**Product**

Fixed indoor vacuum circuit breaker for three-phase medium-voltage cubicles.

**Who needs it and why**

Switchgear builders need a breaker that bolts into an existing cubicle, carries the load current and clears short circuits when an outside relay orders it.

**Ratings**
- 12 kV, 50 Hz, 1600 A; withstands 42 kV for a minute and 75 kV impulse
- At least 120 mm in air from bare live metal to earth and between phases
- 25 kA for 4 s; makes onto 63 kA peak
- At most 300 W of heat at 1600 A, cooled by natural air only
- 25,000 operations

**Operation**
- 220 V AC or DC; each control circuit is fused at 2 A
- Ready to close again within 15 s
- If powered operation fails, one person can work it from the front with under 150 N
- Opens by hand without any supply
- No closing without the panel's permission signal; a standing command never closes it twice
- While closed, it bolts two disconnectors through push-pull cables with M12 ends: at least 16 mm of stroke. A jammed bolt must not stop it opening

**Fit**
- Four M12 bolts on 520 x 275 mm
- Poles 210 mm apart; terminals 230 and 505 mm above the mounting face, their faces 90 mm behind the rear bolts
- Busbar ends 60 mm wide, two M12 bolts 40 mm apart, one above the other
- M12 earth lug; control wires on a 35 mm rail
- At most 700 wide, 520 deep and 650 mm high at rest, loose cables apart
- At most 150 kg; lifted in by hoist
- IP20 at the front

**Business**
- 2,000 a year
- Factory cost at most EUR 2,500

**Design reasoning**

## What the ratings ask of the drive

To hold the contacts together at 63 kA peak I take 2400 N a pole, an estimate to be tested. The contacts open 11 mm. The rods travel about 3.3 mm further and press springs, so that force remains as the contacts wear. For that I allow 86 J in about 50 ms, or 1.7 kW. A circuit fused at 2 A gives 440 W, so energy must be stored before each closing.

## Where poles and drive go

| Choice | Taken | Rejected, and why |
|---|---|---|
| Layout | Drive box in front, poles on a low shelf behind | Poles on top of a 445 mm box: the lower terminals can't be at 230 mm |
| Pole insulation | Epoxy tube round the interrupter, open to rising air | Bare interrupters: end caps of 98.5 mm leave 111 mm between phases. Interrupters cast in solid: no air rises past stems and brackets |
| Stored energy | Spring, wound by motor or handle | Magnetic actuator: needs a capacitor bank and charger, and can't be wound by hand |
| Closing spring | Pressed between two draw plates | Pulled spring of the same wire: 16 x 2350 x 57 / (π x 8³) = 1330 MPa of bending in its hooks, too much for 25,000 operations |
| Rod linkage | Crank and link that straighten as they close | Crank kept square to its link: 225 N m instead of 83 |
| Drive housing | Two laser-cut plates | Cast housing: needs a pattern, and its seats still need machining |

The cost aim decides the last row. It also spares the frame any machining after welding: shims of 0.5 to 4 mm fill the gaps under and behind the drive module.

## Getting 1600 A to a moving contact

Each moving stem is 36 mm copper. A U of 200 foils, 60 x 10 mm in all, joins it to the lower bracket at 1600/600 = 2.7 A/mm². Its free legs take the stroke. A sliding contact would add a wearing joint. Bolted current faces are silvered and held by conical washers.

At 35 micro-ohms a pole, the loss is 3 x 1600² x 0.000035 = 269 W. Air enters through nine 30 x 10 mm slots per pole at the rear, rises through the tube past a finned sink and leaves under the lid.

In the interrupter, slanted slots in the contact cups send the current round and make a field along the arc, which keeps it spread over the 62 mm contacts.

## One shaft for three poles

A 40 mm main shaft turns 35 degrees. Its cranks, links and rockers lift three insulating rods. The rocker's arms are 101 and 78 mm, so a link carries 2400 x 78/101 = 1850 N. The link's lever on the shaft falls from about 40 mm when open to 15 mm when closed: 3 x 1850 N x 15 mm = 83 N m. Two opening springs of 440 N add about 36 N m.

One pole's 28 N m twists 210 mm of this shaft by only 0.0003 rad, so the poles keep together.

## Winding, closing and letting go

The closing spring has 8 mm wire, 65 mm outside. A crank of 25 mm throw compresses it by 50 mm, from 1100 to 2350 N: (1100 + 2350)/2 x 0.05 = 86 J. Eight degrees past dead centre, a roller lands on the closing pawl.

The motor's 40 rpm passes through 20:36 and 12:54 teeth, giving 30 degrees a second. The first charge takes 188 degrees. In a closing the shaft runs ahead of its gear, which has a single notch for the pawl, so recharging takes the gear a full turn, or about 12 s. The spring's torque can't exceed 2350 N x 25 mm = 59 N m, or 13 N m at the handle's pinion. At a grip 170 mm from the pivot that is 77 N. A full turn takes 33 strokes of 50 degrees, about ten of them against the spring.

On release, a cam lifts the main shaft 0.7 degrees too far, waits for the half shaft to fall in, then lowers the load onto the catch. Two roller clutches of 66 N m stop the charging shaft swinging back. The estimated peak is 90 N m, too much for one.

An oil buffer slows the opening, and a shimmed stop sleeve ends it. The cam then stands clear of its roller, so only the sleeve sets the open position.

## Permission and interlocks

A magnet's pin bars the green button until the permission signal lifts it, and a relay bars the closing coil likewise. An anti-pumping relay cuts off a standing electric command. The red button pushes the trip plunger directly.

A 32 mm arm on the main shaft moves the interlock cables 2 x 32 x sin 17.5° = 19 mm. Its link contains a spring that gives 21 mm either way, at 136 N at most. A jammed bolt so costs the opening 4.4 N m, from an estimated 9.6 N m left at full gap.

## Pieces and how 2,000 a year are made

| Family | Material | Process and what it asks |
|---|---|---|
| Frame | mild steel S235, mostly 4 mm | Laser, brake, weld, powder coat; simple bends |
| Front cover | steel DC01, 1.5 mm | Laser and brake |
| Fascia, buttons | PC-ABS V0 | Moulded; draft, even walls, one mould for both buttons |
| Pole tubes, rods | cast epoxy | Pressure gelation round grooved inserts; tapered bore |
| Terminals; lower brackets | copper ETP; copper CuCr1Zr | Turned; forged, since the bracket is stepped |
| Interrupter | ceramic Al2O3, stainless steel 304L, copper OFHC | Fired, drawn, turned, then brazed; stainless seams nickel-plated |
| Main shaft and arms | structural steel S355 | Turned, laser-cut, welded in a jig |
| Cam, catch, closing and drive pawls, pinion shafts | case-hardening steel 16MnCr5 | Laser-cut, milled or hobbed, hardened, bores or journals ground |
| Spring crank, latch arm, pawl carrier | alloy steel 42CrMo4 | Investment cast with cored bores, machined |
| Axle spacers, button stems, signal pins | free-cutting steel 11SMnPb30 | Turned, zinc-plated |

Bought: gear motor, buffer, needle bearings and clutches, disc springs, foil links, switches, counter, rail terminals and cable ends.

## Order of assembly

1. Weld and coat the frame. Fit buffer, rockers and main shaft.
2. Build the drive between its plates, slide it onto the main shaft from the front, shim and bolt it.
3. Braze the interrupters. Add current parts and rod, and lower each set into its tube.
4. Bolt on the poles from below and pin the rods.
5. Fit opening springs, auxiliary switch, board and wiring.
6. Set the stop sleeve and rod eyes, test, then fit the cover.

## Check against the brief

| Target | Verdict |
|---|---|
| 120 mm in air | Met: 145 between terminals, 133 from terminal to shelf, and 122 straight from the spring cup's rim to the shelf's hole, which the rod's sheds lengthen. The end caps are only 111 from each other, and the foil links 103 from the back wall, but the epoxy tubes stand between |
| 42 kV, 75 kV | To be tested |
| 1600 A, 300 W, natural air | To be tested; 269 W if each pole keeps to 35 micro-ohms |
| 25 kA for 4 s, 63 kA making | To be tested |
| 25,000 operations | To be tested |
| 220 V, 2 A | Met for the coils: 200 ohms, 1.1 A. The motor runs at 0.4 A; its starting current is to be tested |
| Ready in 15 s | Met: about 12 s from one closing to the next |
| Under 150 N by hand | Met for winding: 77 N before friction; buttons to be tested. Without the permission signal the green button stays barred |
| Hand opening, permission | Provided; to be tested |
| No second closing | Provided for electric commands, to be tested; missed for the green button, which can close the breaker again if it is held in while the spring recharges. Between this button and the closing pawl there must be a coupling that drops out at each closing and takes hold again only once the button is let go; its room and the force on the button have to be worked out |
| Interlock stroke 16 mm | Met at the yoke: 19 mm, as long as the cables need less than the link spring's preload of 80 N. At the bolts, play in the cables may take 3 mm of this at most, which has to be measured. The cable ends are M12 |
| Opens with a jammed bolt | To be tested; the margin is small, 9.6 - 4.4 = 5.2 N m. If that proves too little, the opening springs must be stronger and the closing energy reworked |
| Mountings, terminals, earth, rail | Met: drawn to the given sizes, with four M12 on 520 x 275, poles 210 apart, terminals at 230 and 505 with faces 435 - 345 = 90 behind the rear bolts, two M12 at 40 upright in each, an M12 earth bolt and a 35 mm rail |
| 700 x 520 x 650 mm | Met: 630 x 459 x 565 |
| 150 kg by hoist | To be weighed and test-lifted; estimate 132 kg. Each side has a 36 mm lifting hole, but the poles stand 191 mm behind these, so on them alone the breaker would tip backward. Two M12 eyebolts, to be packed with the breaker but not in its parts list yet, therefore screw into weld nuts under the shelf between the poles, 246 mm behind the holes. From estimates for poles, frame and drive, the centre of gravity lies (59 x 209 + 34 x 30 - 39 x 32)/132 = 92 mm behind the holes, so between the two pairs. The lifting instructions must call for a spreader frame that holds all four slings upright and off the poles, and have the eyebolts taken out before the busbars go on |
| IP20 at the front | To be tested; a plate closes the opening behind the handle |
| 2,000 a year | Processes chosen for it; not shown until cycle times for 6,000 interrupters and pole tubes a year are worked out |
| EUR 2,500 | Not costed; plate-built drive, shims and shared button mould serve it, but release needs a priced parts list |

Weak spots, all still open:
- Above about 3.1 mm of overtravel, the estimated opening speed passes 1.3 m/s. The drawn 3.3 is therefore cut at the rod eyes to a mean of 3.1 or less, and a travel curve must confirm it. This leaves 1550 + 850 x 3.1/3.3 = 2350 N a pole, so the 63 kA must be tested at that setting.
- An opening command during a closing acts only once the cam has passed. This delay must be measured and the buyer asked whether his protection allows it; if it doesn't, the cam must drive the main shaft through a linkage that a trip collapses.
- Nothing mechanical bars closing against a jammed bolt: the link gives, and both disconnectors stay unlocked, since one yoke moves both cables. A switch on the yoke must trip the breaker if it is closed and the yoke hasn't made its stroke; this takes a short delay on the board, to be set by test, and a standing supply, since the trip coil's own circuit is live only on a command.
- After a closing, the "discharged" spring still holds about 1650 N. A fitter must cut off the motor before that closing, or it recharges the spring at once, and must pin the draw plates before working on the charging shaft. The crank stops at about 80 degrees and the pin's holes line up at 110, so he first winds it on with the handle. A label beside the spring must warn of this; the model has none yet.

## Second closings and unbolted disconnectors

The coupling and the yoke's switch aren't yet in the model that follows. Both hold up its release.

design.py (build123d, millimetres) builds the pieces and their assembly, and ends with product, the parts list, where each made piece names the folder of its shop programs. Its other words: bodies: what moves as one, the first standing still; joins: how the copies of a body hold; joints: a tree, each at 0 in the pose drawn; stops: copies that meet at the end of a range; loops: pins that close a linkage; couples: gears, screws, belts and cables; followers: pushed along until they touch; springs: their two ends; cables: drawn only; order: each copy with the way it comes from, and how far; show: about six seconds of the product at work; stands: false if it is held, hung or bolted down; mounted: what a wall, door or bench holds; yearly: how many are made in a year; spec: the ratings, loads, sizes and flows of such a product; drives: what moves each axis; harnesses: wires and cables with their ends, holds and runs, cut to length; fills: oil, gas, sand, potting or vacuum in a vessel, not drawn. Part 1 of 7:

FILE: design.py
"""Fixed indoor vacuum circuit breaker, 12 kV, 1600 A, 25 kA, drawn open and discharged."""

from math import acos, asin, atan2, cos, degrees, dist, pi, radians, sin, sqrt, tan

from build123d import *


# ---------------------------------------------------------------- plane geometry
# A place in the drive is (y, z); its angles run from +y toward +z.
O = (0, 0)


def polar(centre, radius, angle):
    return (centre[0] + radius * cos(radians(angle)), centre[1] + radius * sin(radians(angle)))


def heading(a, b):
    return degrees(atan2(b[1] - a[1], b[0] - a[0]))


def seen_from(centre, point, turn=0):
    """The point about a new origin, turned by an angle."""
    return polar(O, dist(centre, point), heading(centre, point) + turn)


def meet(a, from_a, b, from_b, side):
    """The point at given distances from a and b, left (1) or right (-1) of the line from a to b."""
    span = dist(a, b)
    return polar(a, from_a, heading(a, b) + side * degrees(acos((from_a**2 + span**2 - from_b**2) / (2 * from_a * span))))


# ---------------------------------------------------------------- fits
RUN = 0.05  # off a shaft that runs in its hole
TIGHT = 0.05  # onto a shaft that is pressed in
SNUG = 0.025  # the same for a thin pin
CLOSURE = 0.6  # the share of its press fit by which a thin sleeve's bore closes, and is ground wider
R6 = 0.035  # onto a ground seat for a keyed hub that must not rock: the middle of r6
RACE_PLAY = 0.01  # off a ground shaft on which needles run
END_PLAY = 0.2
WELDED_PLAY = 1.2  # along a pin through a welded fork
N6, H6 = 0.02, 0.005  # off the seat of a drawn cup, and off the shaft that its rollers grip: the middles of N6 and h6
FORGING_STOCK, CASTING_STOCK, GRINDING_STOCK, NITRIDING_STOCK = 1, 1, 0.15, 0.05
KEYWAYS = {12: (4, 1.8), 16: (5, 2.3), 22: (6, 2.8), 25: (8, 3.3)}  # DIN 6885: width, and depth in the hub
KEY_ROOT, KEY_CHAMFERS = 0.5, {4: 0.2, 5: 0.3, 6: 0.3, 8: 0.3}  # keyways are rounded against cracks; a key's chamfer, by its width
CENTRE_HOLE = 3
UNDERCUT = (0.6, 0.3, 1.1, 2.5)  # DIN 509 E: radius, depth, ramp, length
PITCHES = {3: 0.5, 4: 0.7, 5: 0.8, 6: 1, 8: 1.25, 10: 1.5, 12: 1.75, 16: 2, 25: 1.5, 45: 1.5}
CLEAR = {3: 3.4, 4: 4.5, 5: 5.5, 6: 6.6, 8: 9, 10: 11, 12: 13.5, 16: 17.5}
WELD_NUTS = {6: (11, 5, 8), 8: (14, 6.5, 10.5), 12: (19, 10, 14.8)}  # DIN 929: flats, height, hole in the sheet
HEAD_ROOM = {8: 19, 10: 24, 16: 40}  # counterbores
CONICAL = {8: (18, 8.4, 2), 10: (23, 10.5, 2.5), 16: (39, 17, 4)}  # DIN 6796: outside, bore, thickness
SIDES = (-1, 1)

# ---------------------------------------------------------------- frame
WIDTH, HEIGHT, DEPTH = 604, 445, 405
POLE_PITCH, POLE_Y = 210, 325
POLES = (-POLE_PITCH, 0, POLE_PITCH)
SHEET, SHEET_BEND = 4, 4  # the cut edges of frame and cover are brushed to R0.3 in the flat, and drawn square
COVER_T = 1.5
HALF = WIDTH / 2
INNER = HALF - SHEET
TOP = HEIGHT - COVER_T
WALL_Y, KNEE_Z, FOOT_Y, SHELF_Z = 161, 224, 217, 64
WALL_LIP = 8  # the back wall stands out beyond the sides
SILL_Z, BROW_Z = 30, 415  # edges of the front flanges
SILL_GAP = (-68, 100)  # the module and the handle pass here
SIDE_FRONT = 13
MOUNTS = [(s * 260, y) for y in (70, 345) for s in SIDES]  # four M12 on 520 x 275
LIFT_AT, LIFT_D = (134, 406), 36
REAR_LIFTS = [(s * POLE_PITCH / 2, 380) for s in SIDES]  # M12 eyebolts stand here on the shelf for the hoist, well behind the centre of gravity
SIDE_SCREW_AT, SIGHT_AT, SIGHT_D = (78, 370), (330, 38), 18
EARTH_BOSSES, EARTH_BOSS, EARTH_SPIGOT = [(296, 48), (368, 48)], (22, 8), (17, 6)
OPTION_HOLES = [(27, 385), (103, 294), (30, 205), (136, 183), (99, 158), (28, 76), (44, 76), (28, 61), (86, 64), (18, 18)]
DRAIN_AT, ROOF_HOLE_AT = (80, 21), (-229, 90)
HATCH_Y, HATCH, HATCH_GAP, HATCH_SCREW_Y, HATCH_TAB = 311, (100, 160), 0.5, 68, (20, 28, 8)  # under each pole; a tab's width, length and end distance
HATCH_CORNER, MOUNT_LAND_R, MOUNT_LANDS = 8, 18, [(s * HATCH[0] / 2, MOUNTS[-1][1] - HATCH_Y) for s in SIDES]  # the floor reaches into a hatch round a rear mount
HATCH_SCREWS = [(x, HATCH_Y + s * HATCH_SCREW_Y) for x in POLES for s in SIDES]
VENTS, VENT, VENT_PITCH, VENT_Z = 9, (30, 10), 16, 28  # the poles draw their cooling air through the rear of the base
POCKET, POCKET_DEPTH, POCKET_T = 56, 40, 2
PARTITION_X, PARTITION_FRONT, PARTITION_NOTCH, SCALLOP = 72, 130, 58, 10
FLOOR_SINK = (8, 13.44)  # hole and countersink for ISO 10642 M6
STAND, STAND_T = (56, 60), 5
HANGER_W, HANGER_SLOT = 60, 16

# ---------------------------------------------------------------- cover and fascia
COVER_SCREWS = [(s * 286, 17) for s in SIDES]
COVER_LIP, COVER_TONGUE, COVER_RELIEF = 9.5, (88, 28), 2
COVER_OPENING_AT, COVER_OPENING = (-13, 214), (230, 356)  # behind the fascia
POSTS, POST_D, POST_H, POST_THREAD, POST_SLOT = [(s * 32, 20) for s in SIDES], 10, 13, 12, (1.6, 2)
FASCIA_W, FASCIA_Z, FASCIA_D, FASCIA_WALL = 296, (19, 441), 20, 2.5
FASCIA_SCREWS, FASCIA_SETTING = [(s * 138, z) for z in (45, 225, 400) for s in SIDES], 2  # slots let the fascia be set up or down to the buttons
WINDOW_X, WINDOW, COUNTER_WINDOW, REVEAL = -102, (34, 21), (27, 13), (7, 10, 1.8)  # a reveal's depth, slope and wall
BUTTON_X, BUTTON_Z, BUTTON = 27, 349, (31, 35)
BUTTON_FACE, BUTTON_DEPTH, BUTTON_CROWN, BUTTON_WALL, BUTTON_SEAT, STROKE = -24, 19, 65, 2.5, 13, 8
BUTTON_BACK = BUTTON_FACE + BUTTON_DEPTH
BUTTON_HOLE, BUTTON_WELL = (BUTTON[0] + 1, BUTTON[1] + 2), (14, 0.6, 2, 1)  # a well's depth, draft, wall and lead-in
HANDLE_X, HANDLE_W, HANDLE_FACE, HANDLE_TOP, HANDLE_SWING = 77, 22, -16, 285, 50
HANDLE_DEPTH, HANDLE_HEEL = 17, -36
TROUGH_W, TROUGH_Z, TROUGH_DEPTH, HEEL_TOP = 28, (55, 305), 22, 140
HEEL_RIM, SHUT_OFF = 8, 5  # the trough's wall ends at this height round the heel; the lean at which the mould's halves shut
FASCIA_DRAFT, SEAM = 3, (1.5, 0.6)
RATING_AT, RATING, RATING_T = (-232, 365), (122, 84), 1
RIVETS = [(sx * (RATING[0] / 2 - 4), sz * (RATING[1] / 2 - 4)) for sx in SIDES for sz in SIDES]

# ---------------------------------------------------------------- poles; heights are over the mounting face
FOOT_R, TUBE_R, TUBE_TOP, LID_TOP = 79, 76, 558, 565
FOOT_BORE, TUBE_BORE, MOUTH_BORE, FOOT_H = 45, 66, 68, 34
COLLAR_H, COLLAR_T = 52, (6.5, 4)  # the creepage collar in the bore; thick at root and rim
LEDGE_R, LEDGE_W, LEDGE_ANGLES, LEDGE_GAP = 61, 16, (0, 180, 270), 0.5  # ribs in the bore, under the guide bush's arms
RIB_Z, RIB_PITCH, RIBS, RIB_T, RIB_SHIFT = 84, 21, 5, 14, 18
RIM, SPINE = (1.5, 6), [(24, 71), (17, 82, 3)]  # half the width of the spine at its root and at its face, and their distance from the axis
LID_T, LID_EAR_R, LID_INSERT = 2, 7, (8, 16)
LID_EARS = [(s * 74, 0) for s in SIDES]
LID_SCREWS = [(s * 18, 66) for s in SIDES]  # in the thick rear wall, out of the way between the phases
LID_VENTS = [(230, 10), (310, 10), (24, 32), (53, 32), (90, 20), (127, 32), (156, 32)]  # angle and width
LOWER_Z, TERMINAL_PITCH = 230, 275
UPPER_Z = LOWER_Z + TERMINAL_PITCH
TERMINAL_D, TERMINAL_IN, TERMINAL_OUT, BOSS_R, BOSS_END = 65, 58, 110, 43, 107
TERMINAL_WAIST = (10, 6, 8, 2)  # start, ramp, floor, depth
BAR_PITCH = 40  # two M12 for a bar end 60
BRACKET_SCREWS, BRACKET_SCREW_SEAT = [(s * 17, -4) for s in SIDES], 31  # under the middle, where the contact force pries at the joint
FOOT_SCREWS = [polar(O, 60, a) for a in (60, 120, 240, 300)]
INSERT_D, INSERT_L = 16, 26
SHELF_HOLE = 90
BRACKET_W, BRACKET_H, BRACKET_NOSE, LIVE_EDGE, END_ROUND = 60, 40, -34, 3, 2
STEP_Y, STEP_Z, PLUNGER_HOLE, FOIL_SEAT_END, BRACKET_PARTING = 26, 226, 24, 15, -12
CLAMP_Z, CLAMP_H, CLAMP_SCREW_Y, CLAMP_BACK, CLAMP_SLIT = 269, 22, 30, 42, 2  # its screws stay clear of the guide bush when the contacts are worn
FOIL_W, FOIL_T, FOIL_LEG, FOIL_ROOT_Y, FOIL_END_Y, FOIL_PLATE_T = 60, 10, 13, -22, 8, 8
PAD_W, PAD_SEAT_Y = 75, FOIL_ROOT_Y - END_ROUND  # width and front of the clamp and the lower bracket
FOIL_SCREWS, STEM_ROOM = [(s * 25.5, -12.5) for s in SIDES], 38
FOIL_SEATS = (221, CLAMP_Z + CLAMP_H)
SINK_SCREWS, SINK_BASE, SINK_H, SINK_L = [(s * 16, -24) for s in SIDES], 6, 30, 80
FINS, FIN_PITCH, FIN_ROOT, FIN_TIP = 6, 16, 3.5, 2.5
STEM_SCREW_SEAT = 504

# vacuum interrupter, brazed with AgCu28 at 800 C; every stainless face in a seam is nickel-plated first
GAP, WIPE = 11, 3.3
DRAWN_GAP, DRAWN_WIPE = GAP + 0.5, WIPE + 0.6  # the linkage is drawn unloaded, in the middle of its play; the atmosphere and the contact force take these allowances up
CERAMIC_Z, CERAMIC_L, CERAMIC_D, CERAMIC_BORE = 334, 130, 104, 90
CAP_H, CAP_T, CAP_HOLE, CAP_LIP = 12, 1.5, 42, (0.6, 5)  # the lip is thick and long
BOTTLE_Z = (CERAMIC_Z - CAP_H, CERAMIC_Z + CERAMIC_L + CAP_H)
STEM_D, STEM_Z, SPIGOT_D, STEM_INSERT = 36, 232, 20, (24, 24)
CONTACT_D, CONTACT_T, CUP_H, CUP_FLOOR, CUP_BORE, SUPPORT, SUPPORT_SOCKET, SUPPORT_VENT = 62, 4, 20, 6.5, 42, (30, 27), 3, 3
CUP_SLOTS, SLOT_SLANT, SLOT_W, SLOT_R, SLOT_AT = 6, 22, 1.5, 40, (48, 0, 14.5)  # each slot is an arc about that point
SLOT_LIP, MOUTH_CUT = 1, (3, 1.2)  # a cut of this width and depth across each slot's mouth leaves the finger a blunt lip
MOUTH_CUT_Y = (CUP_H - SLOT_LIP - SLOT_AT[2] - SLOT_W / 2 / cos(radians(SLOT_SLANT))) / tan(radians(SLOT_SLANT)) + MOUTH_CUT[0] / 2
SLIT_W, SLIT_ROOT, SLIT_ANGLE = 2, 12, 32  # a contact's slits lie over the mouths of the slots
FIXED_FACE = 413
MOVING_FACE = FIXED_FACE - DRAWN_GAP
BELLOWS, BELLOWS_Z = (56, 43), (BOTTLE_Z[0] + CAP_T, 371)
SHIELD_D, SHIELD_T, SHIELD_SEAT, SHIELD_SEAT_H = 79, 1, 402, 8
SHIELD_TOP, SHIELD_L, SHIELD_HOLE, SHIELD_BEND, SHIELD_BEAD = 446, 78, 70, 3, (4, 5)  # the bead is high and long
SHIELD_SPUN_L = SHIELD_L + 8  # rolling the bead draws the skirt in
SHIELD_PLAY, RIB_CHAMFER = 0.8, 0.8  # in the ceramic's rib: the steel outgrows it by 0.65 in the furnace, and slides out along its square flanks
# drawn cups: outside, height, hole, thickness, inside radius
END_CAP = ((CERAMIC_D + CERAMIC_BORE) / 2 + CAP_T, CAP_H, CAP_HOLE, CAP_T, 4.5)
END_SHIELD, BELLOWS_SHIELD = (78, 18, 60, SHIELD_T, 3), (62, 16, STEM_D + 0.1, SHIELD_T, 2)
GUIDE_KEY, KEYWAY_DEPTH, KEYWAY_L = 6, 2.5, 117
GUIDE_ENDS, GUIDE_FLANGE, GUIDE_HEEL_W, GUIDE_PLAY = (-12, 22), (62, 3), 44, 0.2
GUIDE_ROOT, GUIDE_DISH, GUIDE_DRAFT = 1.5, (2, 5), 0.22  # the flange is dished by its root's radius, so that the cap seats clear of it; the dish is this wide at floor and rim
GUIDE_REACH = round(TUBE_BORE + (MOUTH_BORE - TUBE_BORE) * (BOTTLE_Z[0] - SHELF_Z - FOOT_H) / (TUBE_TOP - SHELF_Z - FOOT_H) - GUIDE_PLAY, 1)
LEDGE_Z = BOTTLE_Z[0] - GUIDE_FLANGE[1] - LEDGE_GAP
STEM_HEAD_D, STEM_COLLAR_D = 58, 45

# insulating rod
ROD_Z, ROD_INSERT_D, ROD_INSERT_L = 62, 24, 32
SHED_Z, SHED_PITCH, SHEDS, SHED_R = 78, 14, 8, 41
SPRING_CUP_Z, SPRING_CUP_D, SPRING_CUP_H, SPRING_CAP_THREAD = 143, 52, 47, 45  # the cup stays clear of the lower bracket when the rod is set for worn contacts
DISCS, DISC_SEAT, DISC_STACK = 10, SPRING_CUP_Z + 10, 22.2  # 1550 N as fitted, 2400 N closed
DISC, PLUNGER_FLANGE, PLUNGER_STUD, PLUNGER_FLATS, PLUNGER_FLATS_Z = (40, 20.4, 1.5), 5, 20, 17, (198, 209)
SPRING_CUP_LEDGE, TAIL_ROOM = DISC_SEAT + DISC_STACK + PLUNGER_FLANGE - SPRING_CUP_Z, 6
SPRING_CAP_H, SPANNER_HOLES = 10, [(s * 16, 0) for s in SIDES]
EYE_D, EYE_T, EYE_ENGAGED, EYE_THREAD_L = 26, 13, 20, 32

# ---------------------------------------------------------------- main shaft and pole linkage
MAIN, MAIN_D, JOURNAL_D, JOURNAL_L, CUP_THREAD, CUP_HEAD = (146, 118), 40, 25, 22, 45, (52, 3, 2.5)  # the head: across, high, and its blend
RACE_D, RACE_L, NEEDLE_D, NEEDLE_L, CUP_BASE = 30, 26.5, 37, 20, 2  # HK3020 on an inner ring IR 25 x 30 x 26.5; both float, so the frame's width is free
SHAFT_END = INNER - 0.5
SHAFT_SHOULDER = SHAFT_END - RACE_L - 1
MAIN_SWING, OVERDRIVE = 35, 0.7  # the cam lifts the shaft past the catch by the overdrive, and then lets it down onto it
CRANK_T, CRANK_IN, CRANK_R, CRANK_ANGLE = 8, 7, 40.5, 223
CRANK_OUT = CRANK_IN + CRANK_T
LINK_L, LINK_T, PIN_D, EYE_R = 57, 12, 12, 12
FORK_BORE = PIN_D + 0.2  # reamed before welding; the jig holds the two eyes of a fork in line within this play
PIN_BUSH_D, PIN_BUSH_L, ROCKER_HUB = 14, 12, (20, 24)
PIN_HEAD, PIN_TIP, PIN_GROOVE = (1.5, 2), 1.5, (9, 1.15)  # rim and height; the groove takes a clip DIN 6799
ROCKER, ROCKER_FRONT, ROCKER_REAR = (247, 33), 101, 78
LUG_T, LUG_W, LUG_IN, LUG_H = 6, 28, 16, SHELF_Z - SHEET - ROCKER[1]
LINKAGE_GRIP, ROCKER_GRIP = 2 * CRANK_OUT + WELDED_PLAY, 2 * (LUG_IN + LUG_T) + WELDED_PLAY
CRANK_PIN = polar(MAIN, CRANK_R, CRANK_ANGLE)
KNEE_PIN = meet(CRANK_PIN, LINK_L, ROCKER, ROCKER_FRONT, -1)
ROCKER_ANGLE = heading(KNEE_PIN, ROCKER)
ROD_PIN = (POLE_Y, ROCKER[1] + ROCKER_REAR * tan(radians(ROCKER_ANGLE)))
EYE_L = round(ROD_Z + EYE_ENGAGED - ROD_PIN[1])
FOLLOWER_R, FOLLOWER_ANGLE, FOLLOWER_D = 52, 174, 24
FOLLOWER = polar(MAIN, FOLLOWER_R, FOLLOWER_ANGLE)
HOLD_R, HOLD_ANGLE, ROLLER_D, ROLLER_T = 50, 90, 20, 8
HOLD_EYE_R, HOLD_ROLLER_T, HOLD_ARM_X, HOLD_ARM_T = 9.5, 7, 23.7, 4
HOLD_CLIP_X = CRANK_OUT + HOLD_ROLLER_T + 2 * END_PLAY
STUD_HEAD = (15, 3, 13)  # across, high, flats
STUD_RELIEF, STUD_UNDERCUT = (6.4, 0.9, 2.4), (0.5, 0.2, 0.5, 1.1)  # behind the thread: neck, floor, length; a short undercut leaves the needles their race
ROLLER_CAGE_D, CAM_CAGE_L = 16, 13  # K 12 x 16 x 8 and K 12 x 16 x 13
HOLD_ROLLER = polar(MAIN, HOLD_R, HOLD_ANGLE)
ARM_HUB_R, ARM_T, SIGNAL_R, ROD_T, SMALL_PIN = 26, 6, 32, 2, 5
FORWARD = 180 - MAIN_SWING / 2  # an arm that swings evenly about the level
OPENING_ARM_X, OPENING_X, OPENING_R, OPENING_ANGLE = 166, 180, 55, 180  # the springs' lever shortens as they stretch, which keeps their torque level
OPENING_PIN, OPENING_ANCHOR = polar(MAIN, OPENING_R, OPENING_ANGLE), (WALL_Y - LUG_H, 345)
BUFFER_X, BUFFER_R, BUFFER_ANGLE, BUFFER_HUB_R, BUFFER_EYE_R, BUFFER_FOOT = 110, 34, -18, 25, 10, 12
BUFFER_D, BUFFER_STROKE, BUFFER_TRAVEL = 25, 8, 7  # the arms land on the stop sleeve before the piston bottoms
BUFFER_ROLLER = polar(MAIN, BUFFER_R, BUFFER_ANGLE)
BUFFER_Y, BUFFER_Z, STAND_TOP = 180, BUFFER_ROLLER[1] - FOLLOWER_D / 2 - 10 - BUFFER_STROKE + BUFFER_TRAVEL, 60
STOP_SLEEVE_D, STOP_SLEEVE_L, STOP_SLEEVE_THREAD, STOP_SLEEVE_FLATS = 35, 35, 18, (32, 8, 20)  # its flats: across, from, to
STOP_SHIM_BORE, STOP_SHIM_T = 25.2, 2  # rings of 0.5 to 4 in all set the open position, whatever height the welded stand has
STOP_SLEEVE_Z = STAND_TOP + STOP_SHIM_T

# ---------------------------------------------------------------- drive module
MODULE_IN, MODULE_T, MODULE_FRONT, MODULE_TOP = 50, 6, 8, 413
MODULE_OUT = MODULE_IN + MODULE_T
# The module is pushed home on the main shaft, which so places cam and catch; shims then fill what the welded frame leaves under and behind it.
SADDLE_D, SADDLE_BORE, SADDLE_FLANGE, SADDLE_MOUTH, FORK_R = 50, MAIN_D + 0.1, (54, 2), MAIN_D + 2, 36
SHIM_T, MODULE_PAD = 2, (80, 40, 10)  # shims are chosen from 0.5 to 4
BLOCK, BLOCK_SCREW, BLOCK_BOLT_X = (40, 20), 10, 22
FLOOR_BLOCK, WALL_BLOCK = (34, SHEET + MODULE_PAD[2] + SHIM_T + BLOCK[1] / 2), (WALL_Y - SHIM_T - BLOCK[1] / 2, 388)
BLOCK_BOLTS = [(s * BLOCK_BOLT_X, 0) for s in SIDES]
SPACERS = [(20, 192), (95, 30)]
MODULE_SCREWS = [*(polar(FLOOR_BLOCK, s * BLOCK_SCREW, 0) for s in SIDES), *(polar(WALL_BLOCK, s * BLOCK_SCREW, 90) for s in SIDES), *SPACERS]
CHARGE, CHARGE_D, CHARGE_END_D, CHARGE_X = (73, 153), 25, 22, (-97, -61.2, 112, 157)
CHARGED, OVERSWING = 188, 80  # turns of the charging shaft from rest: to the closing pawl, and to where the spring has taken back what a closing leaves over
SHAFT_CLUTCHES, SHAFT_CLUTCH_L, CLUTCH_SLEEVE_D = 2, 30, 46  # HFL2530: 132 N m together, for a peak of 90 as they keep the cam from swinging back
FLYWHEEL_D, FLYWHEEL_L, FLYWHEEL_GROOVE = 106, 40, (19, 1.8)  # the groove takes a clip DIN 6799
FLYWHEEL_RECESS = (50, 17)  # its rim reaches back over the clutch sleeve
FLYWHEEL_CLIP_X, FLYWHEEL_SPACER_D = CHARGE_X[2] + FLYWHEEL_L + END_PLAY, 39
CHARGE_NEEDLE, CHARGE_SLEEVE = (32, 12), (38, 44, 1)  # HK2512: outside and length; its sleeve: seat, flange and the flange's thickness
CLUTCH_SLEEVE_X = [MODULE_IN - CHARGE_SLEEVE[2] + k * SHAFT_CLUTCH_L for k in range(SHAFT_CLUTCHES + 1)]
HUB_D, HUB_X, HUB_SHOULDER_D = 36, MODULE_IN - CHARGE_SLEEVE[2] - END_PLAY, 38
ANCHOR, SPRING_X, THROW = (86, 395), -131, 25
THROW_ANGLE = heading(CHARGE, ANCHOR)  # at rest the crank points at the anchor
THROW_PIN = polar(CHARGE, THROW, THROW_ANGLE)
DRAW_W, DRAW_T, DRAW_NECK, DRAW_HEAD, DRAW_SEAT_T = 44, 8, 195, (60, 9), 6
DRAW_PIN_D, DRAW_BUSH_D, DRAW_EYE_R, DRAW_TAPER = 16, 18, 19, 20
KEEPER_D, KEEPER_AT, KEEPER_TURNS = 5, 199, (0, 110)  # a fitter's pin through both draw plates holds the spring at these turns of the crank
DRAW_X = (SPRING_X + END_PLAY / 2, SPRING_X - END_PLAY / 2 - DRAW_T)  # left faces of the plate on the crank and of the one on the anchor
DRAW_EYES = [(THROW_PIN, THROW_ANGLE), (ANCHOR, THROW_ANGLE + 180)]
DRAW_SEATS = [polar(eye, DRAW_NECK - DRAW_SEAT_T, way) for eye, way in DRAW_EYES]
KEY_ANGLE = THROW_ANGLE + 180
KEYS = {"crank": (-79.5, 6, 6, 28, 7.5), "carrier": (-31, 8, 7, 32, 8.5), "cam": (18, 8, 7, 56, 8.5), "flywheel": (133, 6, 6, 36, 7.5),
        "wheel": (-69.5, 5, 5, 14, 5), "motor": (-66.5, 4, 4, 8, 3.5)}  # x, width, height, length, floor
CAM_SLACK = 1.2  # degrees of the main shaft by which the base circle lies clear of the roller, so that an opening ends on the stop sleeve
# The cam's ramps: turns of its shaft from rest, and the main shaft's share. The first takes up the slack, and the second closes the gap at 0.6 m/s.
# The next two press the contact springs so gently that the closing spring, even from standstill, has a quarter over their torque.
# The last lets the main shaft down onto the catch once the half shaft has fallen in; the cam ends part way along it, clear of its roller.
CAM_RAMPS = [(CHARGED, 202, CAM_SLACK), (196, 241, 17.5), (204, 303, 14.8), (266, 324, 3.5), (315, 370, -2)]
CAM_T, CAM_START, CAM_END, CAM_ARCS = 12, CAM_RAMPS[0][0], 347, 30
CAM_HOLE = (-12, -35)  # it holds the cam on its fixture
GEAR_MODULE, BACKLASH, SHIFT = 2, 0.12, 0.35
GEAR_TEETH, PINION_TEETH, WHEEL_TEETH, MOTOR_TEETH = 54, 12, 36, 20
GEAR_X, WHEEL_X, PINION_W, PINION_D, PINION_JOURNAL, PINION_END = (-31, -19), (-71.5, -61.5), 13, 19, 16, 81
CLUTCH_D, CLUTCH_L, HANDLE_CLUTCH_L, SLEEVE_D, WHEEL_HUB = 22, 16, 26, 32, 16
CLUTCH_X, CLUTCH_SEAT, JOURNAL_PLAY = MODULE_IN + 11 + END_PLAY, CLUTCH_D - N6, 0.02
PINION_CLIPS = (WHEEL_X[1] - WHEEL_HUB - END_PLAY, CLUTCH_X + HANDLE_CLUTCH_L + END_PLAY)
CRANK_WEB, CRANK_SEAT_D, STUD_D, FLANGE_T = 16, 16, 22, 5
CRANK_WASHER, CRANK_SCREW, CRANK_END = (27, 5), (8, 20), CHARGE_X[0] + 0.5  # the screw's thread and the depth of its hole; the shaft ends inside the hub, so that the washer clamps
LOWER_PINION = polar(CHARGE, GEAR_MODULE * (GEAR_TEETH + PINION_TEETH) / 2, 240)
UPPER_PINION = polar(CHARGE, GEAR_MODULE * (GEAR_TEETH + PINION_TEETH) / 2, 103)
MOTOR = polar(UPPER_PINION, GEAR_MODULE * (WHEEL_TEETH + MOTOR_TEETH) / 2, 92)
MOTOR_D, MOTOR_SHAFT_D, MOTOR_SCREWS = 64, 12, [(sy * 28, sz * 28) for sy in SIDES for sz in SIDES]
MOTOR_CLIP = WHEEL_X[0] - END_PLAY
BACKSTOP_SCREWS = [(s * 21, 0) for s in SIDES]
PAWL_R, PAWL_X, RATCHET_R, NOTCH_R, NOTCH_ANGLE, COLLAR_ROOT = 38, -37.6, 27, 22.5, 54, 0.5
NOTCH_CORNER, NOTCH_HOOK = polar(O, NOTCH_R, NOTCH_ANGLE + 0.4), 10  # the flank is undercut by this angle, so that the load draws the pawl in
NOTCH, NOTCH_ROUND = [polar(O, RATCHET_R + 1, 8), NOTCH_CORNER, polar(NOTCH_CORNER, PAWL_R - NOTCH_R, heading(O, NOTCH_CORNER) - NOTCH_HOOK)], 1.5
CARRIER_WEB, PAWL_PIN = PAWL_X - END_PLAY + HUB_X, (7, 8, 10.5)  # the pin's seat, journal and head
HUB_SHOULDER = GEAR_X[0] - END_PLAY + HUB_X
HEEL_R, HEEL_ANGLE, PAWL_SPRING_ANGLE, PAWL_SPRING_R = 51.5, -42, -32, (30, 42)
PAWL_STOP_ANGLE = 200
PAWL_STOP = polar(CHARGE, 50, PAWL_STOP_ANGLE)
CARRIER_ANGLE = PAWL_STOP_ANGLE + CHARGED + 5 - HEEL_ANGLE
PAWL_PIVOT = polar(CHARGE, PAWL_R, CARRIER_ANGLE)
LATCH_R, LATCH_ANGLE, LATCH_ARM_X, PROP_L, PROP_X = 36, 100, 40.3, 52, 32.7
LATCH_ROLLER = polar(CHARGE, LATCH_R, LATCH_ANGLE + CHARGED)
PROP = polar(polar(CHARGE, LATCH_R, LATCH_ANGLE), PROP_L, LATCH_ANGLE - 90)
AXLE_D, AXLE_END_D, CLIP_T, AXLE_UNDERCUT = 14, 10, 1.3, (0.6, 0.3, 0.7, 1.5)
HOLD_CLOSED = polar(MAIN, HOLD_R, HOLD_ANGLE + MAIN_SWING)
CATCH, CATCH_X, CATCH_SEAT_D, CATCH_SHOULDER_D = polar(HOLD_CLOSED, 55, 55), 15.8, 16, 20
CATCH_KICK, CATCH_SWING, CATCH_STOP = 4, 6, 9  # from rest: back as the roller passes under it, forward to latch, and on until its lug meets the latch axle
CATCH_LUG, CATCH_BITE = (35, 5), 10  # the lug is long and thick; the tail bears this far round the half shaft, in the middle of its bite
CATCH_RAMP, CATCH_FACE = 110, 66  # the ways in which the roller pushes it, open and closed
RELEASE_R, RELEASE_X, RELEASE_POST_R = 27, 24.3, 33
RELEASE_SWING = 2 * degrees(asin(STROKE / 2 / RELEASE_R))
HALF_SHAFT, HALF_NOTCH, CROSS_PIN_ANGLE = (128, 322), (CATCH_X - 1, CATCH_X + ARM_T + 1), 45
CATCH_TAIL, CATCH_TOUCH = dist(CATCH, HALF_SHAFT) - END_PLAY, seen_from(CATCH, polar(HOLD_CLOSED, ROLLER_D / 2, CATCH_FACE), -CATCH_SWING)
TAIL_FACE = heading(HALF_SHAFT, CATCH) - 90 + CATCH_BITE - CATCH_SWING  # the way in which the half shaft pushes it
TAIL_TOUCH = polar(seen_from(CATCH, HALF_SHAFT, -CATCH_SWING), AXLE_D / 2, TAIL_FACE)
CATCH_HOLE = polar(O, 100, heading(CATCH, HALF_SHAFT) + 3)  # it holds the catch on its fixture
CROSS_PIN_WAY = (*polar(O, 1, CROSS_PIN_ANGLE - RELEASE_SWING / 2 - heading(HALF_SHAFT, CATCH)), 0)
SLIDER_X, SLIDER_ANGLE, SLIDER_TRAVEL, PROP_PIN = RELEASE_X + ARM_T + END_PLAY, heading(PROP, HALF_SHAFT), 10, polar(PROP, 27, 186)
CATCH_POST_R, CATCH_POST_ANGLE, BARRING_R, BARRING_TOOTH = 60, 101, 78, (5, 11)  # the interlock pawl's hook lies on an arc round the catch's axle
COIL_PLATE_Z, COIL_PLATE_Y, COIL_TABS, TAB_W = 368, (12, 112), (35, 95), 16
COIL_PLATE_TOP = COIL_PLATE_Z + SHEET
COIL_Y, COIL_SCREWS_Y, STEM_END, BUTTON_COLLAR = 61, (71.5, 100.5), 43, (14, BUTTON_BACK + 2)
GUIDE_Y, GUIDE_SCREWS_X, LOCK_Y, LOCK_LIFT = (18, 40), (-12, 4), 29, 3
LOCK_SCREWS = [(s * 10, 19) for s in SIDES]
HANDLE_STOP, HANDLE_POST = polar(LOWER_PINION, 27, -30), polar(LOWER_PINION, 27, 60)
STOP_D, STOP_NOSE_D, STOP_FLATS, STOP_STUD = 18, 8, (15, 8), (10, 16)  # of the handle's stop; its flats are across and long
GRIP_PINS = [(-46, 50), (-46, 130)]  # about the handle's pivot
GUARD_Z, GUARD_W, GUARD_FLANGE, GUARD_SCREWS = (227, 320), 38, 14, [(17, 233), (17, 314)]

# ---------------------------------------------------------------- releases and locking magnet
# Lengths run along the plunger, from the face of the frame at which it goes in.
RELEASE_L, LOCK_L, RELEASE_TIP, LOCK_TIP = 50, 36, 26, 24  # of the frame, and to the plunger's tip at rest
MAGNET_W, MAGNET_T, MAGNET_BACK, MAGNET_LEG, LOCK_FOOT = 36, 4, COIL_PLATE_Z - BUTTON_Z, 13, 25
PLUNGER_D, PLUNGER_HEAD, CONE_D, CONE_L, CORE_FLANGE, AIR_GAP = 14, 2, 7, 6, (18, 1.5), 0.25
BOBBIN_BORE, BOBBIN_D, BOBBIN_FLANGE, BOBBIN_HUB, BOBBIN_ROOT, WINDING_D = 14.1, 16.4, (28, 1.2), 1.5, 0.4, 27.6
BOBBIN_START = MAGNET_T + END_PLAY / 2
WINDING_START = BOBBIN_START + BOBBIN_HUB + BOBBIN_FLANGE[1]
PUSH_PIN_SEAT, LOCK_PIN_D, LOCK_POCKET = (4, 8), 4, (4.5, 7)

# ---------------------------------------------------------------- signals
FLAG_X, FLAG_W, FLAG_R, FLAG_T, FLAG_HUB = -84, 40, 30, 2.4, 14
POSITION_FLAG, SPRING_FLAG, COUNTER, COUNTER_R = (18, BUTTON_Z), (18, 267), (13, 174), 18
POSITION_ANGLE, SPRING_FLAG_SWING, SPRING_FLAG_R, SPRING_FLAG_FORK = 10, 42, 19, 16
SPRING_FLAG_PINS = [polar(SPRING_FLAG, SPRING_FLAG_R, s * SPRING_FLAG_FORK - SPRING_FLAG_SWING / 2) for s in SIDES]
LEVER_PIN, FLAG_ROD_X, FLAG_ROD_W, FLAG_ROD_TOOTH = (27, 110), FLAG_X + END_PLAY, 6, (10, 4.2, 1)  # the tooth: length, thickness, and the relief above it
COUNTER_SHELF_Z, COUNTER_SCREWS, COUNTER_BRACKET_SCREWS = 162, [(-116, 7), (-99, 7)], [(14, 150), (14, 140)]
SWITCH_LEVER, SWITCH_ARM_X, SWITCH_ARM_T, NOSE_R, DRUM_R, DRUM_NOTCH = (104, 114), -75.4, 3.5, 2.5, 26, 5
LEVER_PARTING, LEVER_BORE = SWITCH_ARM_X + MODULE_OUT + END_PLAY, 8.1
MICRO_AT, MICRO_T, MICRO_TIP, MICRO_PRESSED, MICRO_HOLES = (90, 95), 10.3, (6.3, 10.75), 1.8, [(-11.1, 5.15), (11.1, -5.15)]
AUX, AUX_X, AUX_ARM_X, AUX_R, AUX_ARM_ANGLE, AUX_ANGLE = (65, 309), 215, 232, 18, 178, 167
AUX_SCREWS = [(0, s * 20) for s in SIDES]
FERRULES_X, FERRULE_Y, FERRULE_H, YOKE_Z, INTERLOCK_TRAVEL = (136, 159), 116, 44, 370, 20
YOKE_X = sum(FERRULES_X) / 2
YOKE_PIN = (FERRULE_Y, YOKE_Z - 14)
CABLE_ROD_SEAT = YOKE_Z + INTERLOCK_TRAVEL - TOP  # from a ferrule's shoulder, with its rod right in
INTERLOCK_ROD, INTERLOCK_LINK_X = (12, 4), YOKE_X + ARM_T / 2 + END_PLAY  # rod and link are this wide and thick, and lie side by side
INTERLOCK_ROD_X = INTERLOCK_LINK_X - END_PLAY - INTERLOCK_ROD[1]
INTERLOCK_PINS, INTERLOCK_GRIP = [polar(MAIN, SIGNAL_R, -MAIN_SWING / 2), YOKE_PIN], ARM_T + INTERLOCK_ROD[1] + 2 * END_PLAY
INTERLOCK_ANGLE, INTERLOCK_GIVE = heading(*INTERLOCK_PINS), INTERLOCK_TRAVEL + 1  # the link gives by the whole stroke, either way
SPRING_WINDOW, SPRING_PRONG, WINDOW_BAR, WINDOW_DROP, GUIDE_PIN_SPAN = (60, 19), (18, 11), 4, 95, 59  # long and wide; from the yoke's pin to the window's middle, and from there to each guide pin
WINDOW_ENDS, GUIDE_PINS = ([polar(YOKE_PIN, s * reach - WINDOW_DROP, INTERLOCK_ANGLE) for s in SIDES] for reach in (SPRING_WINDOW[0] / 2, GUIDE_PIN_SPAN))
BOARD_AT, BOARD, BOARD_T, BOARD_HOLE_D, STANDOFF_H = (-243, 302), (90, 140), 1.6, 4.3, 10
BOARD_HOLES = [(sx * (BOARD[0] / 2 - 6), sz * (BOARD[1] / 2 - 6)) for sx in SIDES for sz in SIDES]

# flat rods: x of the left face, then for each end its pin and the body whose lever lies to the left of it
RODS = {
    "Counter rod": (FLAG_X + END_PLAY, (polar(POSITION_FLAG, COUNTER_R, FORWARD), "position flag"), (polar(COUNTER, COUNTER_R, FORWARD), "counter lever")),
    "Position rod": (FLAG_X + END_PLAY, (polar(MAIN, SIGNAL_R, POSITION_ANGLE), "main shaft"), (polar(POSITION_FLAG, SIGNAL_R, POSITION_ANGLE), "position flag")),
    "Auxiliary rod": (AUX_ARM_X + ARM_T + END_PLAY, (polar(MAIN, SIGNAL_R, AUX_ARM_ANGLE), "main shaft"), (polar(AUX, AUX_R, AUX_ANGLE), "auxiliary rotor")),
}
# their pins: x of the left end of the grip, place, body, and the way in which the pin points
ROD_PINS = [*((x - END_PLAY - ARM_T, at, body, -1) for x, *ends in RODS.values() for at, body in ends),
            (FLAG_ROD_X, LEVER_PIN, "switch lever", 1), *((FLAG_X - ARM_T, at, "spring flag", -1) for at in SPRING_FLAG_PINS),
            (INTERLOCK_ROD_X - END_PLAY, GUIDE_PINS[0], "interlock link", 1), (INTERLOCK_ROD_X, GUIDE_PINS[1], "interlock rod", -1)]
ROD_GRIP = ARM_T + ROD_T + 2 * END_PLAY

# coil springs: outside and wire; pulling ones with the neck that they hook on
OPENING_SPRING, RETURN_SPRING, CATCH_SPRING, HANDLE_SPRING = (30, 4, 10), (8, 1, 4), (10, 1.6, 4), (10, 1.2, 4)
CLOSING_SPRING, BUTTON_SPRING, PAWL_SPRING, PLUNGER_SPRING, LOCK_SPRING, INTERLOCK_SPRING = (65, 8), (13, 1), (5, 0.5), (17, 0.8), (4, 0.3), (18.5, 2)
RETURN_SPAN, CATCH_SPAN, POST_SHANK = 52, 72, 5.8
TRIP_POST = polar(HALF_SHAFT, RELEASE_POST_R, 180 - RELEASE_SWING / 2)
CLOSE_POST = polar(HALF_SHAFT, RELEASE_POST_R, 180 + RELEASE_SWING / 2)
CATCH_POST, PROP_POST, LEVER_POST = polar(CATCH, CATCH_POST_R, CATCH_POST_ANGLE), polar(PROP, 17, -20), polar(SWITCH_LEVER, 20, -45)
INTERLOCK_POST = polar(CATCH, 70, CATCH_POST_ANGLE - 7.5)
# return springs: x, the post that moves, the way to the fixed post
RETURNS = {"half shaft": (-40, TRIP_POST, 280), "closing pawl": (43, PROP_POST, 92), "switch lever": (-64.3, LEVER_POST, 250),
           "interlock pawl": (43, INTERLOCK_POST, 160), "catch": (44, CATCH_POST, 205), "handle": (65, HANDLE_POST, 5)}
FIXED_POSTS = {body: polar(post, CATCH_SPAN if body == "catch" else RETURN_SPAN, way) for body, (x, post, way) in RETURNS.items()}
RETURN_HOOKS = [(x, post, FIXED_POSTS[body]) for body, (x, post, _) in RETURNS.items()]

# ---------------------------------------------------------------- terminal strip, conduit, interlock cables
STRIP_X, STRIP_PITCH, STRIP_COUNT, EARTH_PLACES = -249, 6.2, 52, (0, 39)
STRIP_AT, STRIP_TILT, BLOCK_W, BLOCK_H, END_CLAMP_W = (95, 484), 30, 42.5, 42, 9.5
RAIL_FACE, RAIL_H = 5.5, 7.5  # hat rail 35 x 7.5, IEC 60715
RAIL_L = STRIP_COUNT * STRIP_PITCH + END_CLAMP_W + 3
RAIL_FEET_X, RAIL_FOOT_Y, RAIL_FOOT_T, RAIL_FOOT_W, RAIL_FOOT_HOLES = (-174, -45), 62, 4, 30, [(s * 8, 0) for s in SIDES]
RAIL_FOOT_SCREWS = [(x + u, RAIL_FOOT_Y + v) for x in RAIL_FEET_X for u, v in RAIL_FOOT_HOLES]
CONDUIT_D, CONDUIT_ROOT, CONDUIT_BORE, CONDUIT_PITCH, CONDUIT_Y = 35, 31, 29, 10, 32
CONDUIT_X, CONDUIT_Z, SLEEVE_END = (-62, 86), (477, 468), -160
ELBOW_X, ELBOW_W, ELBOW_H, ELBOW_WALL, ELBOW_LEAN = (76, 140), 44, 47, 2.5, 0.5
ELBOW_MIDDLE = ELBOW_X[1] - ELBOW_W / 2
ELBOW_SLOT_AT, ELBOW_SLOT = (87, 469), (9, 2.5)  # for a tie round the conduit
LOOM_HOLE_X, LOOM_HOLE_D, LEAD_HOLE_D, ELBOW_SCREWS = 106, 30, 12, [(129, CONDUIT_Y + s * 13) for s in SIDES]
LOOM_Y, LOOM_Z, LOOM_TURN_X = 61, 464, -200
ROOF_TIES, FLOOR_TIES, SIDE_TIES = [(40, 60), (-110, 60), (-210, 60), (240, 26)], [(-240, 40), (-130, 40)], [(60, 335), (40, 170)]
TIE_MOUNT_H, BONDING_NUT_H, EARTH_LUG_T = 5, 5.2, 0.8
CABLE_D, FAR_ENDS_X, FAR_ENDS_Y, FAR_ENDS_Z = 11, 56, (105, 83), TOP + 9

CABLE_LOOPS = [
    [(132, 116, 565), (124, 116, 687), (124, 116, 789), (138, 116, 849), (169, 116, 887), (203, 115, 890), (236, 114, 876), (284, 113, 838), (329, 112, 779),
     (363, 110, 705), (386, 108, 615), (382, 106, 546), (364, 105, 501), (325, 104, 469), (264, 104, 457), (188, 104, 454)],
    [(157, 116, 566), (157, 116, 667), (168, 116, 767), (189, 114, 825), (211, 112, 862), (252, 110, 897), (297, 106, 904), (342, 102, 886), (383, 98, 847),
     (417, 95, 791), (442, 92, 686), (438, 88, 600), (421, 86, 546), (390, 84, 494), (334, 84, 463), (274, 84, 454), (199, 84, 453)],
]

UP = (Align.CENTER, Align.CENTER, Align.MIN)
DOWN = (Align.CENTER, Align.CENTER, Align.MAX)


# ================================================================ sketches that many pieces share
def outline(*corners, plane=Plane.XY):
    """A closed outline; a third number rounds that corner."""
    points = [c[:2] for c in corners]
    area = sum(a[0] * b[1] - b[0] * a[1] for a, b in zip(points, points[1:] + points[:1]))
    with BuildSketch() as sketch:
        Polygon(*(points if area > 0 else points[::-1]), align=None)
        for u, v, radius in (c for c in corners if len(c) == 3):
            fillet(sketch.vertices().sort_by_distance((u, v, 0))[0], radius)
    return plane * sketch.sketch


def half_section(*corners):
    """The outline (radius, z) of a round piece."""
    return outline(*corners, plane=Plane.XZ)


def stepped(start, *steps, bore=0, lead=0.4, undercuts=(), form=UNDERCUT):
    """Half section of a shaft from z = start; each step is (diameter, z of its end). Both ends have a lead-in, and the shoulders that are named an undercut."""
    corners, (radius, deep, ramp, length) = [(steps[0][0] / 2, start)], form
    for (d, z), (following, _) in zip(steps, steps[1:]):
        small, large, way = min(d, following) / 2, max(d, following) / 2, 1 if following > d else -1
        root = [(small, z - way * length), (small - deep, z - way * (length - ramp)), (small - deep, z, radius)] if z in undercuts else [(small, z)]
        corners += [*root, (large, z)][::way]
    corners.append((steps[-1][0] / 2, end := steps[-1][1]))
    if lead:
        first, last = corners[0][0], corners[-1][0]
        corners = [(first - lead, start), (first, start + lead), *corners[1:-1], (last, end - lead), (last - lead, end)]
    return half_section((bore / 2, start), *corners, (bore / 2, end))


def folded(line, t, radius, plane=Plane.XY):
    """Section of bent sheet; the metal lies to the left of the line."""
    ways = [heading(a, b) for a, b in zip(line, line[1:])]
    near, far = [line[0]], [polar(line[0], t, ways[0] + 90)]
    for corner, before, after in zip(line[1:], ways, ways[1:]):
        turn = (after - before + 180) % 360 - 180
        near.append((*corner, radius + t * (turn > 0)))
        far.append((*polar(corner, t / cos(radians(turn / 2)), before + turn / 2 + 90), radius + t * (turn < 0)))
    return outline(*near, line[-1], polar(line[-1], t, ways[-1] + 90), *far[::-1], plane=plane)


def lever(hub_r, *ends, hub=O):
    """A hub with a tapered arm to each (place, radius)."""
    with BuildSketch() as sketch:
        with Locations(hub):
            Circle(hub_r)
        for at, radius in ends:
            way, spread = heading(hub, at), degrees(acos((hub_r - radius) / dist(hub, at)))
            Polygon(polar(hub, hub_r, way - spread), polar(at, radius, way - spread), polar(at, radius, way + spread), polar(hub, hub_r, way + spread), align=None)
            with Locations(at):
                Circle(radius)
    return sketch.sketch


def keyway(d):
    wide, deep = KEYWAYS[d]
    with BuildSketch() as sketch:
        RectangleRounded(d / 2 + deep, wide, KEY_ROOT, align=(Align.MIN, Align.CENTER))
    return sketch.sketch


def keyed_bore(d, angle):
    with BuildSketch() as sketch:
        Circle(d / 2)
        add(keyway(d), rotation=angle)
    return sketch.sketch


def gear_outline(teeth, shift=0.0):
    """Involute teeth of 20 degrees, one of them on +x."""
    pitch, pressure = GEAR_MODULE * teeth / 2, radians(20)
    base, tip, root = pitch * cos(pressure), pitch + GEAR_MODULE * (1 + shift), pitch - GEAR_MODULE * (1.25 - shift)
    at_base = (pi / 2 + 2 * shift * tan(pressure) - BACKLASH / GEAR_MODULE) / teeth + tan(pressure) - pressure
    start = max(base, root + 0.2)
    flank = [(r, degrees(at_base - tan(acos(base / r)) + acos(base / r))) for r in (start, (start + tip) / 2, tip)]
    with BuildSketch() as sketch:
        with BuildLine():
            for middle in (360 * k / teeth for k in range(teeth)):
                rise, fall = ([polar(O, r, middle + s * half) for r, half in flank] for s in SIDES)
                Line(polar(O, root, middle - flank[0][1]), rise[0])
                ThreePointArc(*rise)
                RadiusArc(rise[2], fall[2], -tip)
                ThreePointArc(*fall[::-1])
                Line(fall[0], polar(O, root, middle + flank[0][1]))
                RadiusArc(polar(O, root, middle + flank[0][1]), polar(O, root, middle + 360 / teeth - flank[0][1]), -root)
        make_face()
    return sketch.sketch


def holes(d, *places, depth=None, plane=Plane.XY):
    """Holes in the piece that is being built, square to the plane."""
    with Locations(plane), Locations(*places):
        Hole(d / 2, depth)


def cut_box(x, y, z):
    """Takes the room between three pairs of limits out of the piece that is being built."""
    with Locations((sum(x) / 2, sum(y) / 2, sum(z) / 2)):
        Box(abs(x[1] - x[0]), abs(y[1] - y[0]), abs(z[1] - z[0]), mode=Mode.SUBTRACT)


def centre_holes(*ends):
    """In both ends of the shaft that is being built, to grind it between centres."""
    for z, way in zip(ends, (1, -1)):
        revolve(half_section((0, z), (CENTRE_HOLE * tan(radians(30)), z), (0, z + way * CENTRE_HOLE)), Axis.Z, mode=Mode.SUBTRACT)


def sharp_edges(part, inside=False):
    """Edges at which two faces meet at more than 30 degrees; all of them, or those in inside corners."""
    normals = {}
    for face in part.faces():
        for edge in face.edges():
            normals.setdefault(edge, []).append(face.normal_at(edge @ 0.5))
    return [edge for edge, (first, *others) in normals.items() if others and first.get_angle(others[0]) > 30
            and (not inside or part.is_inside(edge @ 0.5 + (first - others[0]).normalized() / 20))]


def round_roots(builder, z, radius):
    """Rounds the inside corners that lie at a height in the piece that is being built."""
    fillet([edge for edge in sharp_edges(builder.part, inside=True) if all(abs((edge @ share).Z - z) < 0.001 for share in (0, 0.5))], radius)


def round_inside_corners(sketch, radius):
    """Of the outline that is being built: for the cutter, and against cracks."""
    face, inside = sketch.face(), []
    for corner in face.outer_wire().vertices():
        bisector = sum((edge % end * (1 - 2 * end) for edge in face.edges() for end in (0, 1) if (edge @ end - Vector(corner)).length < 0.001), Vector())
        if bisector.length > 0.1 and not face.is_inside(Vector(corner) + bisector.normalized() / 10):
            inside.append(corner)
    fillet(inside, radius)


# ================================================================ frame
def hatch_outline(gap=0):
    """Its waist leaves each rear mount a whole hole and a whole seat for its nut; it has one on both sides, so that one cover fits all three."""
    with BuildSketch() as hatch:
        Rectangle(*(size - 2 * gap for size in HATCH))
        with Locations(*MOUNT_LANDS):
            Circle(MOUNT_LAND_R + gap, mode=Mode.SUBTRACT)
        fillet(hatch.vertices().filter_by(lambda corner: abs(corner.X) > HATCH[0] / 2 - HATCH_CORNER), HATCH_CORNER - gap)
    return hatch.sketch


def make_floor_plate():
    with BuildPart() as plate:
        extrude(folded([(COVER_T, SILL_Z), (COVER_T, 0), (DEPTH - SHEET, 0)], SHEET, SHEET_BEND, Plane.YZ), HALF, both=True)
        cut_box(SILL_GAP, (0, 12), (0, SILL_Z))
        with BuildSketch():
            with Locations(*[(x, HATCH_Y) for x in POLES]):
                add(hatch_outline())
        extrude(amount=SHEET, mode=Mode.SUBTRACT)
        holes(WELD_NUTS[12][2], *MOUNTS)
        holes(BUFFER_D + 4, (BUFFER_X, BUFFER_Y))
        holes(CLEAR[10], *[(x, FLOOR_BLOCK[0]) for x, _ in BLOCK_BOLTS])
        holes(WELD_NUTS[8][2], *COVER_SCREWS, plane=Plane.XZ)
    return plate.part


def make_module_pad():
    with BuildPart() as pad:
        with BuildSketch():
            RectangleRounded(*MODULE_PAD[:2], 4)
        extrude(amount=MODULE_PAD[2])
        holes(8, *BLOCK_BOLTS)
    return pad.part


def make_hatch_cover():
    """Lies with its outside up."""
    with BuildPart() as cover:
        with BuildSketch():
            add(hatch_outline(HATCH_GAP), rotation=180)
        extrude(amount=SHEET)
        with Locations(*[(0, s * HATCH_SCREW_Y, SHEET) for s in SIDES]):
            CounterSinkHole(FLOOR_SINK[0] / 2, FLOOR_SINK[1] / 2, counter_sink_angle=90)
    return cover.part


def make_hatch_tab():
    wide, long, end = HATCH_TAB
    with BuildPart() as tab:
        with BuildSketch(), Locations((long / 2 - end, 0)):
            RectangleRounded(long, wide, 4)
        extrude(amount=LUG_T)
        holes(6, O)
    return tab.part


def make_partition():
    """It ties floor, shelf, back wall and top together. The main shaft comes in through the notch."""
    front, under, rear, shelf, c = PARTITION_FRONT, TOP - SHEET, DEPTH - SHEET, SHELF_Z - SHEET, SCALLOP
    outer = SHEET_BEND + SHEET
    with BuildPart() as partition:
        with BuildSketch():
            add(outline((front, SHEET), (rear - c, SHEET), (rear, SHEET + c), (rear, shelf - c), (rear - c, shelf), (FOOT_Y, shelf, outer), (WALL_Y, KNEE_Z, outer),
                        (WALL_Y, under - c), (WALL_Y - c, under), (front, under)))
            with Locations((front, MAIN[1])):
                SlotCenterToCenter(2 * (MAIN[0] - front), PARTITION_NOTCH, mode=Mode.SUBTRACT)
        extrude(amount=SHEET)
        holes(CLEAR[16], ROCKER)  # the middle rocker's pin goes in through it
    return partition.part


def make_side_plate():
    front, under, rear, r = COVER_T + SHEET, TOP - SHEET, DEPTH - SHEET, SHEET_BEND
    with BuildPart() as plate:
        extrude(outline((front, SHEET, r), (rear, SHEET), (rear, SHELF_Z - SHEET, r), (FOOT_Y, SHELF_Z - SHEET, r + SHEET), (WALL_Y, KNEE_Z, r + SHEET), (WALL_Y, under),
                        (front, under, r), (front, BROW_Z), (SIDE_FRONT, BROW_Z), (SIDE_FRONT, SILL_Z), (front, SILL_Z)), SHEET)
        holes(LIFT_D, LIFT_AT)
        holes(CUP_THREAD + 0.2, MAIN)
        holes(12, ROCKER)
        holes(SIGHT_D, SIGHT_AT)
        holes(EARTH_SPIGOT[0] + 0.2, *EARTH_BOSSES)
        holes(10, DRAIN_AT)
        holes(CLEAR[6], SIDE_SCREW_AT)
        holes(CLEAR[4], *OPTION_HOLES)
    return plate.part


def make_earth_boss():
    with BuildPart() as boss:
        revolve(stepped(-EARTH_SPIGOT[1], (EARTH_SPIGOT[0], 0), EARTH_BOSS, lead=0.6), Axis.Z)
        holes(12, O)
    return boss.part
